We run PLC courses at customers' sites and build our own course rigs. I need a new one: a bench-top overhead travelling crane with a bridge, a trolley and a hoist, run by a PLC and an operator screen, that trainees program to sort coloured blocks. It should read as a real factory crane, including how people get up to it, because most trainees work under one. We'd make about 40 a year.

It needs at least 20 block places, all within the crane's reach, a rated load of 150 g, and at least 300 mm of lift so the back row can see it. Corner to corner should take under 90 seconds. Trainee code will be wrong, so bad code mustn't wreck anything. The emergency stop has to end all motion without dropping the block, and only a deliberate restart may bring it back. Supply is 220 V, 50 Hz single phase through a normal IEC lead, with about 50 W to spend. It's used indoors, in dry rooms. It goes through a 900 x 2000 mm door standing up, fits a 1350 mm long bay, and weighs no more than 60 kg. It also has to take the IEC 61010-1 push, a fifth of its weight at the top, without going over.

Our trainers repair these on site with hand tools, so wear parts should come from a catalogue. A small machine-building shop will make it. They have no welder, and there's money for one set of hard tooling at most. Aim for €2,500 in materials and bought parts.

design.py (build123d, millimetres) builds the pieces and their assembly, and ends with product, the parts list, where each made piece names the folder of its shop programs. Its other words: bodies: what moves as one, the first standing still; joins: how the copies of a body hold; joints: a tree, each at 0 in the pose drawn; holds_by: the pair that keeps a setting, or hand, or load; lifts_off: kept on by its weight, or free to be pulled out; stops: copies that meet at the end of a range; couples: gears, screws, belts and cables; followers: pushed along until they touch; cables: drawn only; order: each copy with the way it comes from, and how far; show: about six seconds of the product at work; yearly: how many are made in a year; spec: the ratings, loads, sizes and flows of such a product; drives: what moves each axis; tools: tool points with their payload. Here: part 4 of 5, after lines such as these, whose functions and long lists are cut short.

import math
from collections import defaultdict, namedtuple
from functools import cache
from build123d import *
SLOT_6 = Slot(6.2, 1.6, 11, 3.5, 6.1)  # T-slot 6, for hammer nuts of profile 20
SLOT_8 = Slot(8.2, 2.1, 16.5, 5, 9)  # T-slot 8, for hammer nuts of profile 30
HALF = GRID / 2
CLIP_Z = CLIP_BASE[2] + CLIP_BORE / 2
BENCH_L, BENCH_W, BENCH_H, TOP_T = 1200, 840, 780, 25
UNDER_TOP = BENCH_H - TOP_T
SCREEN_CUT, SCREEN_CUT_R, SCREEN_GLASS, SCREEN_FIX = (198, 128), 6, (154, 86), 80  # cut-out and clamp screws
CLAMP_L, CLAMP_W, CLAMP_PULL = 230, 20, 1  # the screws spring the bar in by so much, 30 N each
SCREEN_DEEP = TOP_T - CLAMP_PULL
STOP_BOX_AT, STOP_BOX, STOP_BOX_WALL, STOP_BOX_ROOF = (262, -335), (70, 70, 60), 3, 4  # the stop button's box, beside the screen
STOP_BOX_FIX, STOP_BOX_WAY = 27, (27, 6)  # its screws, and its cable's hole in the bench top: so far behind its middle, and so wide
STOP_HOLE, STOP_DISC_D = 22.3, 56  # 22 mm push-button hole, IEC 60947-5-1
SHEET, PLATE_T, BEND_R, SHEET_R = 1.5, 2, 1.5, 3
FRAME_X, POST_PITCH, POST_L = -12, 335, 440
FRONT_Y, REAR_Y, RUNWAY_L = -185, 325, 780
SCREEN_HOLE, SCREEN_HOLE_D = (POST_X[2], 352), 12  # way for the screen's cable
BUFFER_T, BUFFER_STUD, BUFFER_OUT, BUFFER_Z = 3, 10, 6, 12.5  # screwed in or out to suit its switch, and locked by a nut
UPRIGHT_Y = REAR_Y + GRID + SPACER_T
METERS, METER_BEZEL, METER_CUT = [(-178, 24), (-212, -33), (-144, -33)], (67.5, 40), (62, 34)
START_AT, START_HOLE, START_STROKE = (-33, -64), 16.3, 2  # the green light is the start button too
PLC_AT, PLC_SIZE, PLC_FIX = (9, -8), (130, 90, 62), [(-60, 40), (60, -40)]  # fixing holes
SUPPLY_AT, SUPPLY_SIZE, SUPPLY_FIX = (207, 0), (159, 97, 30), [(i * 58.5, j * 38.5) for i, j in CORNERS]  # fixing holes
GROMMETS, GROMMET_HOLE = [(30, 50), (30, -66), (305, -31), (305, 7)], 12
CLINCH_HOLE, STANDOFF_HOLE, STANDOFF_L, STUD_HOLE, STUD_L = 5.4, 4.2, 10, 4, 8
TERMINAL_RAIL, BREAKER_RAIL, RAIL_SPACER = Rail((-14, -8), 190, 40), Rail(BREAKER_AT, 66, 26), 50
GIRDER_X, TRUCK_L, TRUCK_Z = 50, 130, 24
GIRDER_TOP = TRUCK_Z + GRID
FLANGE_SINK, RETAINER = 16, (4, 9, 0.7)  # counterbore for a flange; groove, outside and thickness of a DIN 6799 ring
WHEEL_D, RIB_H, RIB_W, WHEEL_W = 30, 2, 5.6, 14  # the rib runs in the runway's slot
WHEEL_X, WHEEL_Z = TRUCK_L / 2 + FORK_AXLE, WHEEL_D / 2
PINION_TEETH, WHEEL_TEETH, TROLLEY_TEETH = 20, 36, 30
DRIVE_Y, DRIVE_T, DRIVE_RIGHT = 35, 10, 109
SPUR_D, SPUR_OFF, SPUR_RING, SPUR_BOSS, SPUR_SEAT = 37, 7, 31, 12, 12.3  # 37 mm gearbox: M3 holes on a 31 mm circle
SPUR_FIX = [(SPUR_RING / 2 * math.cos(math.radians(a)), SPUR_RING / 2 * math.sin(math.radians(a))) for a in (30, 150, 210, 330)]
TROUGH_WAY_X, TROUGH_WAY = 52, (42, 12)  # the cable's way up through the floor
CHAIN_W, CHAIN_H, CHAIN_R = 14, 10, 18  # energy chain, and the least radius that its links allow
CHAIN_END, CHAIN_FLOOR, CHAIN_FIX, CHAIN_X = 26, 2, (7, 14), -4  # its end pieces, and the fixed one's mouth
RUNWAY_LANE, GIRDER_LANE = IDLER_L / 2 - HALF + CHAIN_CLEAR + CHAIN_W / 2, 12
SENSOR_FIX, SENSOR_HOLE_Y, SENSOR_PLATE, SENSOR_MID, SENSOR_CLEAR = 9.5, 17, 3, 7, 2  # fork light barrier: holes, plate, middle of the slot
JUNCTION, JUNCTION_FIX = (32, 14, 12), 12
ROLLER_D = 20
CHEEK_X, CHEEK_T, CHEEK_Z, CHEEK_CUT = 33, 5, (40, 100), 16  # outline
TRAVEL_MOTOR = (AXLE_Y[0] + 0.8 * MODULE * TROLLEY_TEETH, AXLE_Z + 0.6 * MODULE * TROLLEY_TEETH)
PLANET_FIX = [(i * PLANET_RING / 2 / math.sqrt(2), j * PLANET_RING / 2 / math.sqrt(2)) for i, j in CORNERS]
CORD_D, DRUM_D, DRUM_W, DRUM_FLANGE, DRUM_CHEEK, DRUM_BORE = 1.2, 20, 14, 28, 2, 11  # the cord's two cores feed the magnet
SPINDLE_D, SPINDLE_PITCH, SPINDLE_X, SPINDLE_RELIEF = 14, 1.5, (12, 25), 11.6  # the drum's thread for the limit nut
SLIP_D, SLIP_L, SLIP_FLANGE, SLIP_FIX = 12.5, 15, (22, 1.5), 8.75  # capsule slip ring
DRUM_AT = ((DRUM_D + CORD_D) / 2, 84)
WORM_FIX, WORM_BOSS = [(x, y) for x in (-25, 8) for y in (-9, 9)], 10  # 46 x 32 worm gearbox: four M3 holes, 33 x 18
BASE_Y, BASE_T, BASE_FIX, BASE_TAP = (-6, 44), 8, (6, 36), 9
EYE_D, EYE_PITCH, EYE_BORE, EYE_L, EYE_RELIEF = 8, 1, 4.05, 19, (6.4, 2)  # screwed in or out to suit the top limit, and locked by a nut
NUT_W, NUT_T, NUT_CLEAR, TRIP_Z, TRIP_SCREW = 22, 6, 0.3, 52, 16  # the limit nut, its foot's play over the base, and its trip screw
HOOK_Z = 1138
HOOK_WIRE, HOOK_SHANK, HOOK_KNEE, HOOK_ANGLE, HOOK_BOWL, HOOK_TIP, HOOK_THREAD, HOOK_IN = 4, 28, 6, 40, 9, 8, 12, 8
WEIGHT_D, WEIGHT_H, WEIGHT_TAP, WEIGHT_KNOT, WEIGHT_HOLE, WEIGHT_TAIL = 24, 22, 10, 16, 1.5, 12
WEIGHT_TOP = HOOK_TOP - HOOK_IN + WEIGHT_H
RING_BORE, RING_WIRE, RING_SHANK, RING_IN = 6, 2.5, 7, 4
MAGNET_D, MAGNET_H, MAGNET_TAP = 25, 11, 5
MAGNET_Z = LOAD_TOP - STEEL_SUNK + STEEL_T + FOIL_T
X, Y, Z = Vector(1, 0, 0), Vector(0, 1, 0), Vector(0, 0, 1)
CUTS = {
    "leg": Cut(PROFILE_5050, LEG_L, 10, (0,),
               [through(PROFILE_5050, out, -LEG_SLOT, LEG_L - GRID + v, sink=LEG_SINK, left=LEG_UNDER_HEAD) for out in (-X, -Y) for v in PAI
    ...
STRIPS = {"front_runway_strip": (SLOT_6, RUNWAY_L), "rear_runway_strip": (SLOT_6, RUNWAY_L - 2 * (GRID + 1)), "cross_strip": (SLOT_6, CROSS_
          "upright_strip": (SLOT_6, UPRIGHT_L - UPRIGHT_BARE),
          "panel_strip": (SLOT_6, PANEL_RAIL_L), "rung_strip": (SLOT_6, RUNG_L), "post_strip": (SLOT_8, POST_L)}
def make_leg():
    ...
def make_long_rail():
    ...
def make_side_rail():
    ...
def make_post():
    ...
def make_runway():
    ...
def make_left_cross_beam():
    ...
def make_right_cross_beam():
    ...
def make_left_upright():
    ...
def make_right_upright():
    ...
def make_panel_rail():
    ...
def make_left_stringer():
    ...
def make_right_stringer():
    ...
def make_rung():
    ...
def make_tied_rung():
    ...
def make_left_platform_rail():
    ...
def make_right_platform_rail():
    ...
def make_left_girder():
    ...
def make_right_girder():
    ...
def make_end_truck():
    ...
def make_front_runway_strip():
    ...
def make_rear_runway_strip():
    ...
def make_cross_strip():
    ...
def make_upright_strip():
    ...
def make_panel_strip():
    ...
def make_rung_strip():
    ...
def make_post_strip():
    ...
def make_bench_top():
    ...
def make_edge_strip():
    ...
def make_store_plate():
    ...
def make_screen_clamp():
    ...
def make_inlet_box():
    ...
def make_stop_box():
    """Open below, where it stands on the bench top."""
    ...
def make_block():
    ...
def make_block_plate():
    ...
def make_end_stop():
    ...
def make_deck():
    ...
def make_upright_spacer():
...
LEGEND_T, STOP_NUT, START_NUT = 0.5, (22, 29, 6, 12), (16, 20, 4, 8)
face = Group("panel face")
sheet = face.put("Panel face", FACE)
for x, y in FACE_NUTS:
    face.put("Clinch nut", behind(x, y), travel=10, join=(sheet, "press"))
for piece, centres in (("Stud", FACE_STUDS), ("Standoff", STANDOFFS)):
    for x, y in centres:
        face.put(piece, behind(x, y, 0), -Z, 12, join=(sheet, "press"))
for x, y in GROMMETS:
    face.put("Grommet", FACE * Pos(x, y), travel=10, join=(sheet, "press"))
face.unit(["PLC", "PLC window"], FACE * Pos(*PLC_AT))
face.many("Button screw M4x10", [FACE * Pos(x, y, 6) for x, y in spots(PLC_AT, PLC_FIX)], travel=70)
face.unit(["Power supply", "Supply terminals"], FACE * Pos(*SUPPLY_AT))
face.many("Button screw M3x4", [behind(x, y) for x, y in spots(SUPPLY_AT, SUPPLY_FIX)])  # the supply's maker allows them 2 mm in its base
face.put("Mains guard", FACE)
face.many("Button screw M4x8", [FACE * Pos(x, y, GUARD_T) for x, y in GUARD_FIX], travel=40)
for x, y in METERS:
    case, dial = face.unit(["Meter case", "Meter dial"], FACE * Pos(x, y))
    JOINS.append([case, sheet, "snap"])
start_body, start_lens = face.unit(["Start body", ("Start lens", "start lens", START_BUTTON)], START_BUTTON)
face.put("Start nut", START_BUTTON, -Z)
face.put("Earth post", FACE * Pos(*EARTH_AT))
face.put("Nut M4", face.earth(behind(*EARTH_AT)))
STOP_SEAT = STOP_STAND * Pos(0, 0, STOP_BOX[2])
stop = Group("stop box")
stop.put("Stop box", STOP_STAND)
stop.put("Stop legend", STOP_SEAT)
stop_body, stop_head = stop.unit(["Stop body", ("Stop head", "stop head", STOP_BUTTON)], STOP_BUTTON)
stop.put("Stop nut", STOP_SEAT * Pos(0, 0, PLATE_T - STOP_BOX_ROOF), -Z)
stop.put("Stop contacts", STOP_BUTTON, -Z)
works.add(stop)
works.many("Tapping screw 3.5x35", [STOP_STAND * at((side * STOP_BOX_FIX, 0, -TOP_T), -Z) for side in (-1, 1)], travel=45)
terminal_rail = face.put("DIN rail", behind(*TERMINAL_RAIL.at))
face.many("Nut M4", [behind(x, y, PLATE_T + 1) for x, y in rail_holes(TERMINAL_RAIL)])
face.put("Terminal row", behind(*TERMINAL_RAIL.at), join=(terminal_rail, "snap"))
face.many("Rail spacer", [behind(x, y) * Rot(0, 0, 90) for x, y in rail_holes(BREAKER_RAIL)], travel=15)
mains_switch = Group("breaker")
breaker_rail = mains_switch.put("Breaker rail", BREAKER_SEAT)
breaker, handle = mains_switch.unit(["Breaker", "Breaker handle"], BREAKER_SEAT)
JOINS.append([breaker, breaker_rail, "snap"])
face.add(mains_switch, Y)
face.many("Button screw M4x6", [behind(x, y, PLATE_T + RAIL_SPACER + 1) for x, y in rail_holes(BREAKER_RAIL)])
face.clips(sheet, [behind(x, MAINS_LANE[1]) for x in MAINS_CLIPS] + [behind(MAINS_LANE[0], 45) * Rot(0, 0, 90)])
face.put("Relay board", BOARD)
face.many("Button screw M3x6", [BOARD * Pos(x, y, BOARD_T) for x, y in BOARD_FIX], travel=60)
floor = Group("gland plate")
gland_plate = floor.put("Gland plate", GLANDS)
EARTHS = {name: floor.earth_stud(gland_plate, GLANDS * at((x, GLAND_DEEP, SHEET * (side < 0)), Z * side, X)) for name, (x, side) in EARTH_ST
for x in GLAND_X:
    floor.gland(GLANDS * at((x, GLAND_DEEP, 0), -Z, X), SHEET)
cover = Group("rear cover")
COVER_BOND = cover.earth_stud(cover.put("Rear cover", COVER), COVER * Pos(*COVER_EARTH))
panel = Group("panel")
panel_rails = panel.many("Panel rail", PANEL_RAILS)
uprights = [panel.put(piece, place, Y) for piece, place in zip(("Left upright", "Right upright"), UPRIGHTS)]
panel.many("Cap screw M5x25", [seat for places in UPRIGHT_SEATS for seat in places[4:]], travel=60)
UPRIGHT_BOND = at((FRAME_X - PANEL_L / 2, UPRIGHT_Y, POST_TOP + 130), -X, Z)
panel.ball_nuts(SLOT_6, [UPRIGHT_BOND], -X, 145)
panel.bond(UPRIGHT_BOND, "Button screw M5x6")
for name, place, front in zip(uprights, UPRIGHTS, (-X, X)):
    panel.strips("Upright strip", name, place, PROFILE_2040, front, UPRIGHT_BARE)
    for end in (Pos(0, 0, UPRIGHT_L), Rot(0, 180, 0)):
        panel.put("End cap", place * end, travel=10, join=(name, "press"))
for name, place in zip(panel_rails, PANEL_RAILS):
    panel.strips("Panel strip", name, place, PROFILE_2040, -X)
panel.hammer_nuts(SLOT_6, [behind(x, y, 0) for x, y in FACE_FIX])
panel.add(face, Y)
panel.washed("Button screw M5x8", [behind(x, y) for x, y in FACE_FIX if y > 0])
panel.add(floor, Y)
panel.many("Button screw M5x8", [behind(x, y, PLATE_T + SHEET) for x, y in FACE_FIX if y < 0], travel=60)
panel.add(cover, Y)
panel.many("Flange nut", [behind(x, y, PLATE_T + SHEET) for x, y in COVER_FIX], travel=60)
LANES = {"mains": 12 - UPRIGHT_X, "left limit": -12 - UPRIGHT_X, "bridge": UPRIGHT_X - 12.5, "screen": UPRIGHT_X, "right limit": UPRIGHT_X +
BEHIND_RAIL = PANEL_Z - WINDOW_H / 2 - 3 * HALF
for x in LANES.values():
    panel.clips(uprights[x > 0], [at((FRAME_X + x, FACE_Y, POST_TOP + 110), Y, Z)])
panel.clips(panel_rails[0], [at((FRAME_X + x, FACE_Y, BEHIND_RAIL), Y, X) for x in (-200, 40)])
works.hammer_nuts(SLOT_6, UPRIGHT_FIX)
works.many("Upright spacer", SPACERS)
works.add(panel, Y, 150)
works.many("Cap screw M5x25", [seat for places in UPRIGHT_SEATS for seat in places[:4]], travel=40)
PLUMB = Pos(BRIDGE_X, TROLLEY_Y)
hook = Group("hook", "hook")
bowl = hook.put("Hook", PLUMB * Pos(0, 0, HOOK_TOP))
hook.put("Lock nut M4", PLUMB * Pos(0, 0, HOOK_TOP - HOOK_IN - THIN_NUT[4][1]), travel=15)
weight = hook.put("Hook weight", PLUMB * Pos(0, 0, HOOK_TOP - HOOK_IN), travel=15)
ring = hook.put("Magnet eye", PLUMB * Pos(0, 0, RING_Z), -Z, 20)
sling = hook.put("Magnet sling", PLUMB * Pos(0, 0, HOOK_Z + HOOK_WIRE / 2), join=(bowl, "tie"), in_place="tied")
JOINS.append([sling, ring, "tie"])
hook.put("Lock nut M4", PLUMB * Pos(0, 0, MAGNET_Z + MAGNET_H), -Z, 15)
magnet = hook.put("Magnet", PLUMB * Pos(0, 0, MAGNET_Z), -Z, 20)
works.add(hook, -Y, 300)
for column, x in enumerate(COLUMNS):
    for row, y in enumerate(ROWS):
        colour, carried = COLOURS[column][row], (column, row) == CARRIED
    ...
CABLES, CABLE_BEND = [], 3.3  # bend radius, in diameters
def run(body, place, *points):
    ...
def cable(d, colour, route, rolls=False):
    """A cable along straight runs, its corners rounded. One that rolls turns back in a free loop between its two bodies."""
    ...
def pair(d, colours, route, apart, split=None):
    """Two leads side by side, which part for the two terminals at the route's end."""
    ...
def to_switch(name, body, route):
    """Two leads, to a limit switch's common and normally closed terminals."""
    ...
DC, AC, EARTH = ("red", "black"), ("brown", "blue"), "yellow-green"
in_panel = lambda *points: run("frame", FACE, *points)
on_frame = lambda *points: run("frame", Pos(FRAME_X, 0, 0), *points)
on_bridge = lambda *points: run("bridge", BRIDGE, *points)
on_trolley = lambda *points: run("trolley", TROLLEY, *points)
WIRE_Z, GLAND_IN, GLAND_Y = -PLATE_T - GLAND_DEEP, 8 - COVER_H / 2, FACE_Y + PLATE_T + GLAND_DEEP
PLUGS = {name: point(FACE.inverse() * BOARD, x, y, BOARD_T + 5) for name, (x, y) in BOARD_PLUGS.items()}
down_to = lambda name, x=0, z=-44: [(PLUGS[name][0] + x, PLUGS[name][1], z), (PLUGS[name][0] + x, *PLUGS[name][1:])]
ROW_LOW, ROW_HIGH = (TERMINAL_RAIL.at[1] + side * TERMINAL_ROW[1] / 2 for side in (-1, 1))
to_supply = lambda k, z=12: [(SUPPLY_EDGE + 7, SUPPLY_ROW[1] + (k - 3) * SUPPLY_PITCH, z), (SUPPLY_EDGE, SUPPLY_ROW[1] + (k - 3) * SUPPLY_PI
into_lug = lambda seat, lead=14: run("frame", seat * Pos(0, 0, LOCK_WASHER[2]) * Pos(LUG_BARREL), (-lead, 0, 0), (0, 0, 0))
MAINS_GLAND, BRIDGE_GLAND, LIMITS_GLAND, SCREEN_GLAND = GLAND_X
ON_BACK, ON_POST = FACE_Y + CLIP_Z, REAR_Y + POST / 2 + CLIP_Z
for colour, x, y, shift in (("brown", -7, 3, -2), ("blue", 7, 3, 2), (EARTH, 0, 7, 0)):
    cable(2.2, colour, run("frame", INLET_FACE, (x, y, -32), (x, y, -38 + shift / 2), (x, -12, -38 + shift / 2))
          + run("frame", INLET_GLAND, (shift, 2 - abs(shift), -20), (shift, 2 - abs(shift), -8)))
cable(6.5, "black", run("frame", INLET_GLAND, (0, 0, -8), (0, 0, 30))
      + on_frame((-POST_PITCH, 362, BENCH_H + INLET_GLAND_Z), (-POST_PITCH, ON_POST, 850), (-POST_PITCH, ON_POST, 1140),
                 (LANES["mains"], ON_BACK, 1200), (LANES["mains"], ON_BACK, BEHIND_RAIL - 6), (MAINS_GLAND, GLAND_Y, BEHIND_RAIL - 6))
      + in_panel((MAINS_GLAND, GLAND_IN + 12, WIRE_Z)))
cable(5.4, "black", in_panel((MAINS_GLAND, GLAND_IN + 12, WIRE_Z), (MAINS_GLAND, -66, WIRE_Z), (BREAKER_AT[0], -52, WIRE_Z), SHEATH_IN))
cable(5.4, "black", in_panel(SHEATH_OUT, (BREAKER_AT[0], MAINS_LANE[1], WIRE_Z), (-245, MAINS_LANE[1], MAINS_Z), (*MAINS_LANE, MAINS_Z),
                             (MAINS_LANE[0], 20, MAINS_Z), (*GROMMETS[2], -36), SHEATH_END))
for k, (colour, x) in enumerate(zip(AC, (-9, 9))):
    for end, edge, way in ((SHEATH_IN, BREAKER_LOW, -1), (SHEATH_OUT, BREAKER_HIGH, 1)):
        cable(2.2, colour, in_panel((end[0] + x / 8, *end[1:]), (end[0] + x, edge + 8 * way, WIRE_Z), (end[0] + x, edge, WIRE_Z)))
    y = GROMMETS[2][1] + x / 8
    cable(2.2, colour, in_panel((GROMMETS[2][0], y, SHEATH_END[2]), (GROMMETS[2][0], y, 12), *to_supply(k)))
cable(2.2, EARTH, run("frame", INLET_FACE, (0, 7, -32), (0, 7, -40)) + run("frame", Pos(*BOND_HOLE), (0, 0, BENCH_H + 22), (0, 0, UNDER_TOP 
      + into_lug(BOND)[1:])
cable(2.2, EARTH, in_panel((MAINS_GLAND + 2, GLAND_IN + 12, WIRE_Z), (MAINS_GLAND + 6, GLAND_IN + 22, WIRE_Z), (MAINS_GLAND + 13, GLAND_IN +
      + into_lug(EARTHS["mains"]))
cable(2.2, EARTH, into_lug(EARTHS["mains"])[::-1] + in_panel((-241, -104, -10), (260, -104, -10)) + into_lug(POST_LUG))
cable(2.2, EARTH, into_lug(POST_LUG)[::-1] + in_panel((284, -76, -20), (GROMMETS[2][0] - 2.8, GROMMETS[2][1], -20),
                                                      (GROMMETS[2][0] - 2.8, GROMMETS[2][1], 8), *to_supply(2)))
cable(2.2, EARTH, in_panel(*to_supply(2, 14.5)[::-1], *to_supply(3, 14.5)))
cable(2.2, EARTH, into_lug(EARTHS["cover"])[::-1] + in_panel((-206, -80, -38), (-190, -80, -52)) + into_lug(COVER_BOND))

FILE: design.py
cable(2.2, EARTH, into_lug(EARTHS["frame"])[::-1] + on_frame((-386, GLAND_Y, 1405), (-386, 372, 1312)) + into_lug(UPRIGHT_BOND))
cable(2.2, EARTH, into_lug(UPRIGHT_BOND)[::-1] + on_frame((-379, UPRIGHT_Y, 1210), (-327.5, 353, 1210)) + into_lug(RUNWAY_BOND, 7))
cable(2.2, EARTH, into_lug(RUNWAY_BOND, 7)[::-1] + on_frame((-329, 347, 1219), (-362, 343, 1180), (-362, REAR_Y, 1130)) + into_lug(POST_BOND))

# 24 V: supply, terminal row, and from there board, PLC, meters and screen
for colour, k, shift in zip(DC, (5, 4), (1.2, -1.2)):
    x, y = GROMMETS[3]
    cable(2.2, colour, in_panel((66 + 2 * shift, ROW_HIGH, WIRE_Z), (66 + 2 * shift, 60 - shift, WIRE_Z), (295, 60 - shift, -22), (296, y + shift, -22),
                                (x, y + shift, -14), (x, y + shift, 12), *to_supply(k)))
pair(2.2, DC, in_panel((56, ROW_HIGH, -36), (56, PLUGS["supply"][1], -40), *down_to("supply", z=-40)), Vector(1.2, 1, 0), X * 1.9)
cable(7, "grey", in_panel((-20, ROW_HIGH, WIRE_Z), (-20, 66, WIRE_Z), (5, 66, -42), (*GROMMETS[0], -42), (*GROMMETS[0], 30),
                          (GROMMETS[0][0], PLC_AT[1] + PLC_SIZE[1] / 2, 30)))
cable(6, "grey", in_panel((GROMMETS[1][0], PLC_AT[1] - PLC_SIZE[1] / 2, 30), (*GROMMETS[1], 30), (*GROMMETS[1], -22), (180, GROMMETS[1][1], -22),
                          (PLUGS["inputs"][0], GROMMETS[1][1], -44), *down_to("inputs")))
SHEATH_STOP, START_END = (0, STOP_BOX_WAY[0], 2 - STOP_BOX[2]), (*START_AT, -46)
for way in ([(STOP_BOX_WAY[0], -38.5), (13, -38.5)], [(STOP_BOX_WAY[0], -52), (-22, -52), (-22, -38.5), (-13, -38.5)]):
    pair(1.6, DC, run("frame", STOP_SEAT, SHEATH_STOP, *[(0, y, z) for y, z in way]), X * 0.9, X * 5)  # red: the power contact; black: the holding one
cable(4, "grey", in_panel((SCREEN_GLAND, GLAND_IN, WIRE_Z), (SCREEN_GLAND, -102, WIRE_Z), (186, -100, -50), (-60, -100, -50),
                          (-66, START_AT[1], -52), START_END))
pair(2.2, DC, in_panel(START_END, (*START_AT, -39), (*START_AT, -27)), X * 1.2, X * 4)
cable(5, "grey", in_panel(START_END, (0, START_AT[1], -52), (81, -56, -52), (81, 70, -50), (PLUGS["stop"][0], 70, -44), *down_to("stop")))
for k, (x, y) in enumerate(METERS):
    pair(1.6, DC, in_panel((-94 + 10 * k, ROW_HIGH, WIRE_Z), (-94 + 10 * k, 34 + 5 * k, WIRE_Z), (-125, 34 + 5 * k, -46), (x, y, -46),
                           (x, y, -METER_DEEP - 5)), X * 0.9, X * 12)
cable(4, "grey", in_panel(*down_to("outputs", -10, -38)[::-1], (120, -56, -34), (68, -56, WIRE_Z), (68, ROW_LOW, WIRE_Z)))  # the motors' voltages
cable(4, "grey", in_panel(*down_to("limits")[::-1], (PLUGS["limits"][0], 78, -40), (46, 78, -36), (46, ROW_HIGH, -36)))

# the stop button's four cores share the screen's sheath, and leave it under the bench
to_screen = lambda *points: run("frame", SCREEN * Pos(SCREEN_PLUG[0], 0, -TOP_T), *points)
cable(6, "black", in_panel((50, ROW_LOW, -38), (50, -76, -38), (SCREEN_GLAND, -76, WIRE_Z), (SCREEN_GLAND, GLAND_IN, WIRE_Z))
      + on_frame((SCREEN_GLAND, GLAND_Y, BEHIND_RAIL + 1), (LANES["screen"], ON_BACK, BEHIND_RAIL + 1), (LANES["screen"], ON_BACK, 1200),
                 (POST_PITCH, ON_POST, 1140), (POST_PITCH, ON_POST, 850),
                 (POST_PITCH, SCREEN_HOLE[1], 800), (POST_PITCH, SCREEN_HOLE[1], 720))
      + to_screen((0, 610, -35), (0, 560, -CLIP_Z), (0, 165, -CLIP_Z)))
cable(5, "black", to_screen((0, 165, -CLIP_Z), (0, 150, -CLIP_Z), (0, 100, -50), (0, SCREEN_PLUG[1], -50), (0, SCREEN_PLUG[1], CLAMP_PULL - 12)))
cable(4, "grey", to_screen((0, 165, -CLIP_Z), (0, 154, -CLIP_Z))
      + run("frame", Pos(STOP_BOX_AT[0], 0, UNDER_TOP), (0, -190, -CLIP_Z), (0, -226, -CLIP_Z), (0, -250, -19),
            (0, STOP_BOX_AT[1] + STOP_BOX_WAY[0], -19))
      + run("frame", STOP_SEAT, SHEATH_STOP))

# the runway's limit switches: their four leads share a gland with a four-hole insert, drawn with one bore
for side, name in ((-1, "left limit"), (1, "right limit")):
    x, level = LIMITS_GLAND + side * 1.7, BEHIND_RAIL + (7 if side > 0 else 0)
    to_switch(name, "frame", in_panel((-3 * side, ROW_LOW, WIRE_Z), (-3 * side, -84 + 2 * side, WIRE_Z), (x, -84 + 2 * side, WIRE_Z))
              + on_frame((x, GLAND_Y, level), (x + side * 20, ON_BACK, level), (LANES[name], ON_BACK, level), (LANES[name], ON_BACK, 1295),
                         (side * 390, ON_BACK, 1290), (side * 396, 345, 1280)))


def energy_chain(fixed, moving, bodies, lower_run):
    """From mouth to mouth."""
    a, b, way = Vector(point(fixed, 0, 0, CHAIN_H / 2)), Vector(point(moving, 0, 0, CHAIN_H / 2)), Vector(heading(fixed, -X))
    assert b.Z - a.Z >= 2 * CHAIN_R
    turn = a + way * lower_run
    cable(CHAIN_H, "black", [(bodies[0], a), (bodies[0], turn), (bodies[1], turn + Z * (b.Z - a.Z)), (bodies[1], b)], rolls=True)


tied = lambda body, mouth, *far: run(body, mouth, *[(x, 0, BUNDLE_Z) for x in (CHAIN_END - 8, *far)])
up_a_trough = lambda body, place, lane, mouth: (run(body, place, *[(x, lane, -CLIP_Z) for x in (TROUGH_CLIPS[1] + 25, TROUGH_WAY_X + 15)])
                                                + tied(body, mouth, TROUGH_WAY_X - 15 - CHAIN_X)[::-1])
plug = lambda body, block, x, y, up: run(body, block, (x, y, JUNCTION[2]), (x, y, JUNCTION[2] + up))
sensor_lead = lambda body, sensor, far: run(body, sensor, *[(x, SENSOR_BODY[1] - 2.5, SENSOR_MID + 3) for x in (SENSOR_BODY[0] / 2, far)])

# to the bridge: 16 cores of 0.14 mm2, 1.1 across, in a sheath as far as the runway's trough, and tied at both ends of its chain
cable(6, "black", in_panel(*down_to("outputs")[::-1], (BRIDGE_GLAND, -62, -46), (BRIDGE_GLAND, -96, WIRE_Z), (BRIDGE_GLAND, GLAND_IN, WIRE_Z))
      + on_frame((BRIDGE_GLAND, GLAND_Y, BEHIND_RAIL - 6), (LANES["bridge"], ON_BACK, BEHIND_RAIL - 6), (LANES["bridge"], ON_BACK, 1195),
                 (280, REAR_Y + HALF + RUNWAY_LANE, 1200)) + up_a_trough("frame", RUNWAY_TROUGH_AT, RUNWAY_LANE, RUNWAY_MOUTH))
energy_chain(RUNWAY_MOUTH, BRIDGE_MOUTH, ("frame", "bridge"), 262)
cable(4, "grey", in_panel((BRIDGE_GLAND, GLAND_IN, WIRE_Z), (BRIDGE_GLAND, -100, WIRE_Z), (90, -92, -38), (-60, -92, -38), (-60, ROW_LOW, -38)))
bridge_plug = lambda x, y, up: plug("bridge", BRIDGE_JUNCTION, x, y, up)
cable(BUNDLE_D, "black", tied("bridge", BRIDGE_MOUTH, CHAIN_END + 14) + on_bridge((18, 355, 34)) + bridge_plug(-4, -3, 16)[::-1])

# on the bridge
cable(3, "black", sensor_lead("bridge", COLUMN_SENSOR, 30) + on_bridge((30, 366, 30)) + bridge_plug(2, 3, 12)[::-1])
MOTOR_TABS = DRIVE_Y - SPUR_GEARS - SPUR_CAN - 6
OVER_TRUCK, ON_GIRDER = GIRDER_TOP + 6, GIRDER_X - HALF - CLIP_Z
pair(1.6, DC, bridge_plug(5, -3, 31) + on_bridge((16, 310, OVER_TRUCK - 2), (24, 310, 23), (ON_GIRDER, 290, 23), (ON_GIRDER, -45, 23),
                                                 (ON_GIRDER, -45, -4), (68, -45, -4), (68, -45, 50), (WHEEL_X, -38, 50), (WHEEL_X, MOTOR_TABS, 50)),
     Vector(0.7, 0.5, 0.5), X * 11)
to_switch("front limit", "bridge", bridge_plug(9, 3, 33) + on_bridge((21, 310, OVER_TRUCK), (26, 308, 25.5), (ON_GIRDER, 290, 25.5),
                                                                     (ON_GIRDER, -150, 25.5), (26, -170, 25.5), (26, -170, OVER_TRUCK),
                                                                     (22, -200, OVER_TRUCK)))
to_switch("rear limit", "bridge", bridge_plug(12, -3, 36))

# to the trolley: 12 cores, one of them spare, likewise through the chain in the girder's trough
cable(6, "black", bridge_plug(-11, 0, 33) + on_bridge((-16, 302, OVER_TRUCK), (-22, 302, -5), (-GIRDER_X - HALF - GIRDER_LANE, 302, -1))
      + up_a_trough("bridge", GIRDER_TROUGH_AT, GIRDER_LANE, GIRDER_MOUTH))
energy_chain(GIRDER_MOUTH, TROLLEY_MOUTH, ("bridge", "trolley"), 141)
trolley_plug = lambda x, y, up: plug("trolley", TROLLEY_JUNCTION, x, y, up)
cable(BUNDLE_D, "black", tied("trolley", TROLLEY_MOUTH, CHAIN_END + 24) + on_trolley((-78, 53, 84)) + trolley_plug(12, 0, 16)[::-1])

# on the trolley
PLANET_TABS, WORM_TABS = -CHEEK_OUT - PLANET_GEARS - PLANET_CAN - 6, DRUM_AT[0] + WORM_BOX[0] - WORM_END + WORM_CAN[1] + 8
cable(3, "black", sensor_lead("trolley", ROW_SENSOR, 26) + on_trolley((-92, 47, 78)) + trolley_plug(5, 3, 10)[::-1])
pair(1.6, DC, trolley_plug(-12, 3, 10) + on_trolley((-124, 9, 78), (-124, *TRAVEL_MOTOR), (PLANET_TABS, *TRAVEL_MOTOR)), Vector(0, 0.7, 0.7), Y * 9.15)
pair(1.6, DC, trolley_plug(5, -3, 22) + on_trolley((-60, 78, 84), (20, 78, 84), (36, 92, 84), (50.5, 92, 84), (50.5, WORM_TABS, 84)),
     Vector(0.6, 0, 0.7), Z * 8)
to_switch("top limit", "trolley", trolley_plug(1, -3, 25) + on_trolley((-58, 72, 74), (29, 72, 74), (29, 40, 66), (29, -9, 68)))
to_switch("bottom limit", "trolley", trolley_plug(-3, -3, 28) + on_trolley((-58, 69, 78), (-27, 69, 78), (-27, 34, 66)))
pair(1, DC, trolley_plug(-10, -3, 15.5) + run("trolley", SLIP_RING, (0, 0, SLIP_L)), Y * 0.6)

# the hoist cord carries the magnet's current: slip ring, journal, drum, guide eye, hook weight, hook, sling, magnet
cable(CORD_D, "white", run("drum", DRUM, (0, 0, ROTOR_OUT - CHEEK_OUT), (0, 0, DRUM_ANCHOR), (DRUM_AT[0], 0, DRUM_ANCHOR)))
CORD_TOP, TAIL_Z = point(TROLLEY, 0, 0, CHEEK_Z[0]), WEIGHT_TOP - WEIGHT_H + WEIGHT_TAIL
CABLES.append({"d": CORD_D, "finish": "white cord",
               "through": [[body, p, [0, 0, -1]] for body, p in (("trolley", point(TROLLEY, 0, 0, DRUM_AT[1])), ("trolley", CORD_TOP),
                                                                 ("hook", point(PLUMB, 0, 0, WEIGHT_TOP)))]})
BESIDE = WEIGHT_D / 2 + 4
cable(CORD_D, "white", run("hook", PLUMB, (0, 0, TAIL_Z), (0, BESIDE, TAIL_Z), (0, BESIDE - 2, TAIL_Z - WEIGHT_H),
                           (0, (HOOK_WIRE + CORD_D) / 2, HOOK_Z + HOOK_WIRE / 2)))
cable(CORD_D, "white", run("hook", PLUMB, (0, (RING_WIRE + CORD_D) / 2, RING_Z + (RING_BORE + RING_WIRE) / 2), (0, 8, RING_Z),
                           (0, 8, MAGNET_Z + MAGNET_H)))


def copies(piece, shape):
    return [place * shape for place in AT[piece]]


if __name__ == "__main__":
    assembly = Compound(children=[
        *copies("Leg", make_leg()),  # Leg
        *copies("Long rail", make_long_rail()),  # Long rail
        *copies("Side rail", make_side_rail()),  # Side rail
        *copies("Foot stud", make_foot_stud()),  # Foot stud
        *copies("Foot base", make_foot_base()),  # Foot base
        *copies("Lock nut M10", make_nut(10, *THIN_NUT[10])),  # Lock nut M10
        *copies("Bench top", make_bench_top()),  # Bench top
        *copies("Edge strip", make_edge_strip()),  # Edge strip
        *copies("Earth hammer nut", make_hammer_nut(SLOT_6, 4)),  # Earth hammer nut
        *copies("Lock washer", make_ring(*LOCK_WASHER)),  # Lock washer
        *copies("Earth lug", make_earth_lug(4)),  # Earth lug
        *copies("Frame lug", make_earth_lug(5)),  # Frame lug
        *copies("Contact washer", make_ring(*CONTACT_WASHER)),  # Contact washer
        *copies("Touch screen", make_screen()),  # Touch screen
        *copies("Screen glass", make_screen_glass()),  # Screen glass
        *copies("Cable clip", make_cable_clip()),  # Cable clip
        *copies("Screen clamp", make_screen_clamp()),  # Screen clamp
        *copies("Inlet box", make_inlet_box()),  # Inlet box
        *copies("Stop box", make_stop_box()),  # Stop box
        *copies("Cable gland", make_gland()),  # Cable gland
        *copies("Gland nut", make_nut(12, *THIN_NUT[12])),  # Gland nut
        *copies("Mains inlet", make_inlet()),  # Mains inlet
        *copies("Post", make_post()),  # Post
        *copies("Post washer", make_ring(*WASHER_8)),  # Post washer
        *copies("Post strip", make_post_strip()),  # Post strip
        *copies("Store plate", make_store_plate()),  # Store plate
        *copies("Runway", make_runway()),  # Runway
        *copies("Left cross beam", make_left_cross_beam()),  # Left cross beam
        *copies("Right cross beam", make_right_cross_beam()),  # Right cross beam
        *copies("Hammer nut 6", make_hammer_nut(SLOT_6, 5)),  # Hammer nut 6
        *copies("Ball nut 6", make_ball_nut(SLOT_6)),  # Ball nut 6
        *copies("Ball nut 8", make_ball_nut(SLOT_8)),  # Ball nut 8
        *copies("Corner bracket", make_corner_bracket()),  # Corner bracket
        *copies("Left stringer", make_left_stringer()),  # Left stringer
        *copies("Left platform rail", make_left_platform_rail()),  # Left platform rail
        *copies("Rung", make_rung()),  # Rung
        *copies("Tied rung", make_tied_rung()),  # Tied rung
        *copies("Right stringer", make_right_stringer()),  # Right stringer
        *copies("Right platform rail", make_right_platform_rail()),  # Right platform rail
        *copies("Tie rod", make_tie_rod()),  # Tie rod
        *copies("Flange nut", make_flange_nut()),  # Flange nut
        *copies("Deck", make_deck()),  # Deck
        *copies("Washer M5", make_ring(*WASHER_5)),  # Washer M5
        *copies("Cross strip", make_cross_strip()),  # Cross strip
        *copies("Small end cap", make_end_cap(1)),  # Small end cap
        *copies("Rung strip", make_rung_strip()),  # Rung strip
        *copies("End cap", make_end_cap(2)),  # End cap
        *copies("Front runway strip", make_front_runway_strip()),  # Front runway strip
        *copies("Rear runway strip", make_rear_runway_strip()),  # Rear runway strip
        *copies("End stop", make_end_stop()),  # End stop
        *copies("Buffer", make_buffer()),  # Buffer
        *copies("Buffer stud", make_buffer_stud()),  # Buffer stud
        *copies("Switch case", make_switch_case()),  # Switch case
        *copies("Switch lever", make_switch_lever()),  # Switch lever
        *copies("Runway trough", make_runway_trough()),  # Runway trough
        *copies("Oval grommet", make_oval_grommet()),  # Oval grommet
        *copies("Chain end", make_chain_end()),  # Chain end
        *copies("Cable tie", make_cable_tie()),  # Cable tie
        *copies("Nut M3", make_nut(3, 5.5, 2.4)),  # Nut M3
        *copies("Right girder", make_right_girder()),  # Right girder
        *copies("Drive plate", make_drive_plate()),  # Drive plate
        *copies("Bearing outer ring", make_outer_ring()),  # Bearing outer ring
        *copies("Bearing inner ring", make_inner_ring()),  # Bearing inner ring
        *copies("Bridge motor", make_bridge_motor()),  # Bridge motor
        *copies("Bridge motor shaft", make_bridge_motor_shaft()),  # Bridge motor shaft
        *copies("Bridge pinion", make_bridge_pinion()),  # Bridge pinion
        *copies("Left girder", make_left_girder()),  # Left girder
        *copies("End truck", make_end_truck()),  # End truck
        *copies("Wheel fork", make_wheel_fork()),  # Wheel fork
        *copies("Front wheel", make_front_wheel()),  # Front wheel
        *copies("Bridge tyre", make_tyre(WHEEL_D)),  # Bridge tyre
        *copies("Idler axle", make_idler_axle()),  # Idler axle
        *copies("Retaining ring", make_retainer()),  # Retaining ring
        *copies("Rear wheel", make_rear_wheel()),  # Rear wheel
        *copies("Bridge gear", make_bridge_gear()),  # Bridge gear
        *copies("Cross shaft", make_cross_shaft()),  # Cross shaft

        *copies("Cab", make_cab()),  # Cab
        *copies("Girder trough", make_girder_trough()),  # Girder trough
        *copies("Bridge arm", make_bridge_arm()),  # Bridge arm
        *copies("Junction block", make_junction()),  # Junction block
        *copies("Position sensor", make_sensor()),  # Position sensor
        *copies("Eye nut", make_nut(8, *THIN_NUT[8])),  # Eye nut
        *copies("Trolley base", make_trolley_base()),  # Trolley base
        *copies("Guide eye", make_guide_eye()),  # Guide eye
        *copies("Cord eyelet", make_cord_eyelet()),  # Cord eyelet
        *copies("Right cheek", make_right_cheek()),  # Right cheek
        *copies("Hoist gearbox", make_hoist_gearbox()),  # Hoist gearbox
        *copies("Hoist motor", make_hoist_motor()),  # Hoist motor
        *copies("Hoist motor shaft", make_hoist_motor_shaft()),  # Hoist motor shaft
        *copies("Hoist motor tags", make_hoist_motor_tags()),  # Hoist motor tags
        *copies("Drum", make_drum()),  # Drum
        *copies("Limit nut", make_limit_nut()),  # Limit nut
        *copies("Slip ring", make_slip_ring()),  # Slip ring
        *copies("Slip ring rotor", make_slip_ring_rotor()),  # Slip ring rotor
        *copies("Hoist cord", make_cord_winding()),  # Hoist cord
        *copies("Left cheek", make_left_cheek()),  # Left cheek
        *copies("Trolley gearbox", make_trolley_gearbox()),  # Trolley gearbox
        *copies("Trolley motor", make_trolley_motor()),  # Trolley motor
        *copies("Trolley motor shaft", make_trolley_motor_shaft()),  # Trolley motor shaft
        *copies("Trolley gear", make_trolley_gear()),  # Trolley gear
        *copies("Trolley axle", make_trolley_axle()),  # Trolley axle
        *copies("Trolley wheel", make_trolley_wheel()),  # Trolley wheel
        *copies("Trolley tyre", make_tyre(ROLLER_D)),  # Trolley tyre
        *copies("Trolley arm", make_trolley_arm()),  # Trolley arm
        *copies("Panel face", make_panel_face()),  # Panel face
        *copies("Clinch nut", make_clinch_nut()),  # Clinch nut
        *copies("Stud", make_stud()),  # Stud
        *copies("Grommet", make_grommet()),  # Grommet
        *copies("PLC", make_plc()),  # PLC
        *copies("PLC window", make_plc_window()),  # PLC window
        *copies("Power supply", make_supply()),  # Power supply
        *copies("Supply terminals", make_supply_terminals()),  # Supply terminals
        *copies("Mains guard", make_mains_guard()),  # Mains guard
        *copies("Meter case", make_meter_case()),  # Meter case
        *copies("Meter dial", make_meter_dial()),  # Meter dial
        *copies("Start body", make_start_body()),  # Start body
        *copies("Start lens", make_start_lens()),  # Start lens
        *copies("Start nut", make_ring_nut(*START_NUT)),  # Start nut
        *copies("Earth post", make_earth_post()),  # Earth post
        *copies("Nut M4", make_nut(4, 7, 3.2)),  # Nut M4
        *copies("Stop legend", make_ring(STOP_HOLE, STOP_DISC_D, LEGEND_T)),  # Stop legend
        *copies("Stop body", make_stop_body()),  # Stop body
        *copies("Stop head", make_stop_head()),  # Stop head
        *copies("Stop nut", make_ring_nut(*STOP_NUT)),  # Stop nut
        *copies("Stop contacts", make_stop_contacts()),  # Stop contacts
        *copies("Rear cover", make_rear_cover()),  # Rear cover
        *copies("Gland plate", make_gland_plate()),  # Gland plate
        *copies("Standoff", make_ring(3, STANDOFF_HOLE, STANDOFF_L)),  # Standoff
        *copies("DIN rail", make_din_rail(TERMINAL_RAIL)),  # DIN rail
        *copies("Breaker rail", make_din_rail(BREAKER_RAIL)),  # Breaker rail
        *copies("Rail spacer", make_nut(4, 7, RAIL_SPACER)),  # Rail spacer
        *copies("Breaker", make_breaker()),  # Breaker
        *copies("Breaker handle", make_breaker_handle()),  # Breaker handle
        *copies("Terminal row", make_terminal_row()),  # Terminal row
        *copies("Relay board", make_relay_board()),  # Relay board
        *copies("Panel rail", make_panel_rail()),  # Panel rail
        *copies("Left upright", make_left_upright()),  # Left upright
        *copies("Right upright", make_right_upright()),  # Right upright
        *copies("Upright strip", make_upright_strip()),  # Upright strip
        *copies("Panel strip", make_panel_strip()),  # Panel strip
        *copies("Upright spacer", make_upright_spacer()),  # Upright spacer
        *copies("Hook", make_hook()),  # Hook
        *copies("Lock nut M4", make_nut(4, *THIN_NUT[4])),  # Lock nut M4
        *copies("Hook weight", make_hook_weight()),  # Hook weight
        *copies("Magnet eye", make_magnet_eye()),  # Magnet eye
        *copies("Magnet sling", make_sling()),  # Magnet sling
        *copies("Magnet", make_magnet()),  # Magnet
        *copies("Green block", make_block()),  # Green block
        *copies("Green plate", make_block_plate()),  # Green plate
        *copies("Red block", make_block()),  # Red block
        *copies("Red plate", make_block_plate()),  # Red plate
        *copies("Blue block", make_block()),  # Blue block
        *copies("Bright plate", make_block_plate()),  # Bright plate
        *copies("Yellow block", make_block()),  # Yellow block
        *copies("Yellow plate", make_block_plate()),  # Yellow plate
        *copies("Orange block", make_block()),  # Orange block
        *copies("Button screw M3x4", make_button_screw(3, 4)),  # Button screw M3x4
        *copies("Button screw M3x6", make_button_screw(3, 6)),  # Button screw M3x6
        *copies("Button screw M3x8", make_button_screw(3, 8)),  # Button screw M3x8
        *copies("Button screw M4x6", make_button_screw(4, 6)),  # Button screw M4x6
        *copies("Button screw M4x8", make_button_screw(4, 8)),  # Button screw M4x8
        *copies("Button screw M4x10", make_button_screw(4, 10)),  # Button screw M4x10
        *copies("Button screw M5x6", make_button_screw(5, 6)),  # Button screw M5x6
        *copies("Button screw M5x8", make_button_screw(5, 8)),  # Button screw M5x8
        *copies("Cap screw M2x6", make_cap_screw(2, 6)),  # Cap screw M2x6
        *copies("Cap screw M2x10", make_cap_screw(2, 10)),  # Cap screw M2x10
        *copies("Cap screw M3x10", make_cap_screw(3, 10)),  # Cap screw M3x10
        *copies("Cap screw M5x8", make_cap_screw(5, 8)),  # Cap screw M5x8
        *copies("Cap screw M5x10", make_cap_screw(5, 10)),  # Cap screw M5x10
        *copies("Cap screw M5x16", make_cap_screw(5, 16)),  # Cap screw M5x16
        *copies("Cap screw M5x20", make_cap_screw(5, 20)),  # Cap screw M5x20
        *copies("Cap screw M5x25", make_cap_screw(5, 25)),  # Cap screw M5x25
        *copies("Cap screw M8x45", make_cap_screw(8, 45)),  # Cap screw M8x45
        *copies("Set screw M3x4", make_set_screw(4)),  # Set screw M3x4
        *copies("Set screw M3x8", make_set_screw(8)),  # Set screw M3x8
        *copies("Set screw M3x16", make_set_screw(TRIP_SCREW)),  # Set screw M3x16
        *copies("Sunk screw M3x12", make_sunk_screw(3, 12)),  # Sunk screw M3x12
        *copies("Sunk screw M5x16", make_sunk_screw(5, 16)),  # Sunk screw M5x16
        *copies("Tapping screw 3.5x35", make_tapping_screw(3.5, 35)),  # Tapping screw 3.5x35
        *copies("Tapping screw 4.8x50", make_tapping_screw(4.8, 50)),  # Tapping screw 4.8x50
    ])


def made(material, finish, *names, **more):
    return {name: {"folder": name.lower().replace(" ", "_"), "material": material, "finish": finish, **more} for name in names}


def thread(male, d, start, end, pitch=None):
    return {"male": male, "d": d, "pitch": pitch or PITCH[d], "from": list(start), "to": list(end)}


def tapped(d, centres, top, deep):
    return [thread(False, d, (x, y, top), (x, y, top - deep)) for x, y in centres]


def bought(name, finish, material, grams, threads=None, **more):
    return {"bought": name, "finish": finish, "material": material, "grams": grams, **({"threads": threads} if threads else {}), **more}


SPUR = "gear motor 37 mm, 24 V, 60 rpm, 0.5 N m"
PLANET = "planetary gear motor 28 mm, 24 V, 60 rpm, 0.6 N m"
WORM = "worm gear motor 24 V 30 rpm, 0.5 N m, 46 x 32, shaft 6 mm"
BEARING = "flanged ball bearing F686ZZ, 6 x 13 x 5"
SWITCH = "microswitch with 32 mm lever, 0.25 N, 20 x 10, holes 9.5 apart, gold contacts for 30 V"
E_STOP = "emergency stop button 22 mm, 30 mm head, twist release, 2 NC"
SUPPLY = "enclosed power supply 24 V 150 W, 6.5 A, 159 x 97 x 30, perforated case"
START = "illuminated push button 16 mm, 1 NO, green LED 24 V DC"
BUFFER = "rubber stop buffer 10 x 3 with stud M4 x 10"
SLIP = "capsule slip ring 12.5 mm with flange, 2 circuits, 30 V 1 A"
CORD = "braided lifting cord 1.2 mm, 400 N, with two insulated tinsel cores, 30 V 0.5 A"
FOOT = "rigid levelling foot M10 x 40, steel base 100, 300 kg"
PLC = "compact PLC 24 V DC, 16 inputs, 12 relay outputs, 130 x 90"
METER = "centre-zero moving-coil panel meter 30-0-30 V DC, snap-in, cut-out 62 x 34"
BREAKER = "residual-current circuit breaker, 2 poles, 230 V, C6, 30 mA, for top-hat rail"
TOUCH = "touch screen 7 inch, 24 V DC 6 W, RS-485, brass inserts M4"
STANDARD = {"Cap screw": "ISO4762", "Button screw": "ISO7380", "Sunk screw": "ISO10642", "Set screw": "ISO4026", "Tapping screw": "TAPPING"}
PAINTS = {"Green": "#1f6b4f", "Red": "#c8202a", "Blue": "#232a7a", "Yellow": "#d6c883", "Orange": "#ec7f1a"}
EXTRUDED, PLATE, BENT = "aluminium 6063-T6", "aluminium 6061-T6", "aluminium 5052-H32"
title = lambda names: [name.replace("_", " ").capitalize() for name in names]

PIECES = {
    **made(EXTRUDED, "aluminium", *title(CUTS)),  # cut from profile that is sold clear anodised
    **made("PVC", "black plastic", *title(STRIPS)),
    **made("MDF", "#8e8f92 paint", "Bench top", "Edge strip"),
    **made("stainless steel 304", "stainless steel", "Store plate"),
    **made(BENT, "aluminium", "Screen clamp", "Deck", "Upright spacer", "Runway trough", "Girder trough", "Bridge arm", "Trolley arm",
           "Rear cover", "Gland plate"),
    **made(BENT, "#7d7f7c paint", "Panel face"),
    **made(PLATE, "aluminium", "End stop", "Wheel fork", "Drive plate", "Left cheek", "Right cheek"),
    **made(PLATE, "aluminium", "Trolley base", threads=[thread(False, EYE_D, (0, 0, BASE_T / 2), (0, 0, -BASE_T / 2), EYE_PITCH)]),
    **made(PLATE, "aluminium", "Drum", threads=[thread(True, SPINDLE_D, (0, 0, SPINDLE_X[1]), (0, 0, SPINDLE_X[0]), SPINDLE_PITCH)]),
    **made("acetal (POM)", "white plastic", "Limit nut", threads=[thread(False, SPINDLE_D, (0, 0, NUT_T), (0, 0, 0), SPINDLE_PITCH)]),
    **made("stainless steel 303", "stainless steel", "Front wheel", "Rear wheel", "Trolley wheel", "Idler axle", "Cross shaft", "Trolley axle"),
    **made("stainless steel 303", "stainless steel", "Hook weight", threads=[thread(False, 4, (0, 0, 0), (0, 0, WEIGHT_TAP))]),
    **made("stainless steel 304", "stainless steel", "Hook", threads=[thread(True, 4, (0, 0, 0), (0, 0, -HOOK_THREAD))]),
    **made("brass C360", "brass", "Bridge pinion", "Bridge gear", "Trolley gear"),
    **made("brass C360", "brass", "Guide eye", threads=[thread(True, EYE_D, (0, 0, EYE_L), (0, 0, EYE_THREAD), EYE_PITCH)]),
    **made("PC V0", "clear", "Mains guard"),
    **made("ABS V0", "#77797a plastic", "Inlet box"),
    **made("PA12", "#b9bab8 plastic", "Cab", "Stop box"),
    **made("FR4", "green plastic", "Relay board"),
    **{f"{colour} block": {"folder": "block", "material": "ABS", "finish": f"{paint} plastic"} for colour, paint in PAINTS.items()},
    **{f"{colour} plate": {"folder": "painted_plate", "material": "mild steel S235", "finish": f"{PAINTS[colour]} paint"}
       for colour in ("Green", "Red", "Yellow")},
    **made("mild steel S235", "zinc steel", "Bright plate"),
    **{name: {"bought": f"{STANDARD[kind]} {size}"} for name in AT for kind, size in [name.rpartition(" ")[::2]] if kind in STANDARD},
    "Tie rod": {"bought": f"ROD M4x{TIE_L}"},
    "Nut M3": {"bought": "ISO4032 M3"},
    "Nut M4": {"bought": "ISO4032 M4"},
    "Lock nut M4": {"bought": "ISO4035 M4"},
    "Lock nut M10": {"bought": "ISO4035 M10"},
    "Washer M5": {"bought": "ISO7089 M5"},
    "Eye nut": {"bought": "ISO4035 M8x1"},
    "Gland nut": {"bought": "ISO4035 M12x1.5"},
    "Cable gland": {"bought": "GLAND M12"},
    "Clinch nut": {"bought": "CLINCH M4"},
    "Standoff": {"bought": f"STANDOFF M3x{STANDOFF_L}"},
    "Stud": {"bought": f"STUD M4x{STUD_L}"},
    "Retaining ring": {"bought": f"DIN6799 {RETAINER[0]}"},
    "Buffer": bought(BUFFER, "black rubber", "rubber", 0.3),
    "Buffer stud": bought(BUFFER, "zinc steel", "steel", 1, [thread(True, 4, (0, 0, BUFFER_STUD), (0, 0, 0))]),
    "Rail spacer": bought(f"hexagon spacer M4 x {RAIL_SPACER}, female at both ends, steel", "zinc steel", "steel", 12,
                          tapped(4, [(0, 0)], RAIL_SPACER, RAIL_SPACER)),
    "Post washer": bought("large or penny washer ISO7093 M8, 24 x 2, zinc steel", "zinc steel", "steel", 6.2),
    "Flange nut": bought("hexagon nut M4 with a flange of 10 mm", "zinc steel", "steel", 1.3, tapped(4, [(0, 0)], 4.65, 4.65)),
    "Lock washer": bought("serrated lock washer DIN 6798 A, M4", "zinc steel", "steel", 0.2),
    "Earth lug": bought("crimp ring terminal M4 for two 1 mm2 earth wires", "tin", "copper", 0.9),
    "Contact washer": bought("toothed contact washer M5 x 14 for anodised profile, stainless", "stainless steel", "stainless steel", 0.5),
    "Frame lug": bought("crimp ring terminal M5 for two 1 mm2 earth wires", "tin", "copper", 1.1),
    "Hammer nut 6": bought("hammer nut for profile 20, slot 6, M5, steel", "zinc steel", "steel", 1, tapped(5, [(0, 0)], 1.3, 4.4)),
    "Earth hammer nut": bought("hammer nut for profile 20, slot 6, M4, steel", "zinc steel", "steel", 1.2, tapped(4, [(0, 0)], 1.3, 4.4)),
    "Ball nut 6": bought("slot nut with sprung ball for profile 20, slot 6, M5, steel", "zinc steel", "steel", 2.2, tapped(5, [(0, 0)], 1.2, 4.4)),
    "Ball nut 8": bought("slot nut with sprung ball for profile 30, slot 8, M5, steel", "zinc steel", "steel", 8.6, tapped(5, [(0, 0)], 1.7, 6.7)),
    "Corner bracket": bought("die-cast corner bracket 30 x 30 x 20 for slotted profile", "aluminium", "aluminium", 15),
    "End cap": bought("end cap for profile 20 x 40, press-in", "black plastic", "PA6", 2),
    "Small end cap": bought("end cap for profile 20 x 20, press-in", "black plastic", "PA6", 1),
    "Foot stud": bought(FOOT, "zinc steel", "steel", 34, [thread(True, 10, (0, 0, 40), (0, 0, 0))]),
    "Foot base": bought(FOOT, "zinc steel", "steel", 154),
    "Grommet": bought("press-in nylon cable bush for a 12 mm hole, bore 8, 2 mm panel", "black plastic", "PA6", 0.6),
    "Oval grommet": bought("oval rubber grommet for a slot 42 x 12, 1.5 mm sheet", "black rubber", "rubber", 1, flexible=True),
    "Cable clip": bought("self-adhesive cable clip, up to 6.5 mm", "grey plastic", "PA6", 0.6),
    "Chain end": bought(f"end piece with tie tongue, sold with its energy chain {CHAIN_H} x {CHAIN_W}, R {CHAIN_R}", "black plastic", "PA6", 1.2),
    "Cable tie": bought("cable tie 2.5 x 100", "black plastic", "PA6", 0.1, flexible=True),
    "Bridge tyre": bought("rubber tyre ring NBR 70, bore 24, cord 2", "black rubber", "rubber", 0.3),
    "Trolley tyre": bought("rubber tyre ring NBR 70, bore 15, cord 2", "black rubber", "rubber", 0.2),
    "Bearing outer ring": bought(BEARING, "steel", "steel", 2.2),
    "Bearing inner ring": bought(BEARING, "steel", "steel", 0.9),
    "Bridge motor": bought(SPUR, "blackened steel", "steel", 158, tapped(3, spots((0, -SPUR_OFF), SPUR_FIX), 0, 3)),
    "Bridge motor shaft": bought(SPUR, "steel", "steel", 7),
    "Trolley gearbox": bought(PLANET, "blackened steel", "steel", 85.8, tapped(3, PLANET_FIX, 0, 5)),
    "Trolley motor": bought(PLANET, "black paint", "steel", 85),
    "Trolley motor shaft": bought(PLANET, "steel", "steel", 5.3),
    "Hoist gearbox": bought(WORM, "zinc steel", "zinc", 95, tapped(3, WORM_FIX, 0, 5)),
    "Hoist motor": bought(WORM, "zinc steel", "steel", 52),
    "Hoist motor tags": bought(WORM, "brass", "brass", 0.2),
    "Hoist motor shaft": bought(WORM, "steel", "steel", 8.6),
    "Switch case": bought(SWITCH, "black plastic", "PBT", 1.8),
    "Switch lever": bought(SWITCH, "stainless steel", "stainless steel", 0.2),
    "Position sensor": bought("fork light barrier, slot 5, T-shaped, holes 19 apart, 24 V DC, NPN, with 3-core lead", "black plastic", "PBT", 4),
    "Slip ring": bought(SLIP, "black plastic", "PC", 5),
    "Slip ring rotor": bought(SLIP, "black plastic", "PC", 0.3),
    "Junction block": bought("junction block with keyed plugs, 16 ways, 30 V 3 A, brass inserts M3", "black plastic", "PA6", 9,
                             [thread(False, 3, (side * JUNCTION_FIX, 0, 0), (side * JUNCTION_FIX, 0, 6)) for side in (-1, 1)]),
    "Hoist cord": bought(CORD, "white cord", "polyester", 0.8, flexible=True),
    "Cord eyelet": bought("flanged ceramic cord eyelet, bore 2, seat 4, flange 6, 4 long", "white plastic", "ceramic", 0.2),
    "Magnet sling": bought(CORD, "white cord", "polyester", 0.1, flexible=True),
    "Magnet": bought("flat electric holding magnet 25 x 11, 24 V DC 0.1 A, 10 N through its anti-remanence foil", "nickel", "steel", 32,
                     tapped(4, [(0, 0)], MAGNET_H, MAGNET_TAP)),
    "Magnet eye": bought("eye bolt M4 x 7, eye 6, zinc steel", "zinc steel", "steel", 1.8,
                         [thread(True, 4, (0, 0, RING_END), (0, 0, RING_END + RING_SHANK))]),
    "Stop body": bought(E_STOP, "black plastic", "PA6", 14, [thread(True, 22, (0, 0, -13), (0, 0, -0.5), 1.5)]),
    "Stop head": bought(E_STOP, "red plastic", "PA6", 9),
    "Stop nut": bought(E_STOP, "black plastic", "PA6", 4, [thread(False, 22, (0, 0, -PLATE_T - STOP_NUT[2]), (0, 0, -PLATE_T), 1.5)]),
    "Stop contacts": bought(E_STOP, "dark grey plastic", "PA6", 28),
    "Stop legend": bought("emergency stop legend disc, 22 mm hole, yellow", "yellow plastic", "PVC", 1.4),
    "Start body": bought(START, "black plastic", "PA6", 7, [thread(True, 16, (0, 0, -12), (0, 0, 0), 1)]),
    "Start lens": bought(START, "#b6e03c plastic", "PC", 1),
    "Start nut": bought(START, "black plastic", "PA6", 1, [thread(False, 16, (0, 0, -PLATE_T - START_NUT[2]), (0, 0, -PLATE_T), 1)]),
    "Earth post": bought("earthing socket 4 mm with M4 stud, 16 A, yellow-green", "#b4c832 plastic", "brass", 7,
                         [thread(True, 4, (0, 0, 0), (0, 0, -14))]),
    "Meter case": bought(METER, "black plastic", "ABS", 55),
    "Meter dial": bought(METER, "white plastic", "ABS", 3),
    "PLC": bought(PLC, "#a9aaa6 plastic", "PC-ABS", 420),
    "PLC window": bought(PLC, "black plastic", "PC", 1),
    "Power supply": bought(SUPPLY, "#7a7b70 paint", "aluminium", 455, [thread(False, 3, (x, y, 0), (x, y, 3)) for x, y in SUPPLY_FIX]),
    "Supply terminals": bought(SUPPLY, "black plastic", "PA6", 25),
    "DIN rail": bought(f"top-hat rail 35 x 7.5, EN 60715, {TERMINAL_RAIL.length} long", "zinc steel", "steel", 63),
    "Breaker rail": bought(f"top-hat rail 35 x 7.5, EN 60715, {BREAKER_RAIL.length} long", "zinc steel", "steel", 22),
    "Breaker": bought(BREAKER, "light grey plastic", "PA6", 200),
    "Breaker handle": bought(BREAKER, "#39506a plastic", "PA6", 3),
    "Terminal row": bought(f"row of {TERMINALS} three-conductor spring terminals 2.5 mm2, 24 A, three with a 1 A fuse, with bridges and two end brackets, "
                           "for top-hat rail", "grey plastic", "PA6", 270),
    "Touch screen": bought(TOUCH, "#2e3032 plastic", "ABS", 620,
                           [thread(False, 4, (side * SCREEN_FIX, 0, -SCREEN_DEEP), (side * SCREEN_FIX, 0, 8 - SCREEN_DEEP)) for side in (-1, 1)]),
    "Screen glass": bought(TOUCH, "#a5a9ad plastic", "glass", 33),
    "Mains inlet": bought("IEC appliance inlet C14, 10 A, with fuse T2A, snap-in, 2 mm panel", "black plastic", "PA6", 17),
}


def hinge(name, on, place, **more):
    return {"name": name, "type": "hinge", "on": on, "moves": name, "at": point(place, 0, 0, 0), "axis": heading(place, Z), **more}


def rolling(axle, slide, tyre, rail, **more):
    return {"follows": axle, "drive": slide, "between": [tyre, rail], "friction": True, **more}


GEARING = WHEEL_TEETH / PINION_TEETH
product = {
    "name": "Overhead travelling crane sorting trainer",
    "yearly": 40,
    "pieces": PIECES,
    "bodies": dict(BODIES),
    "joins": JOINS,
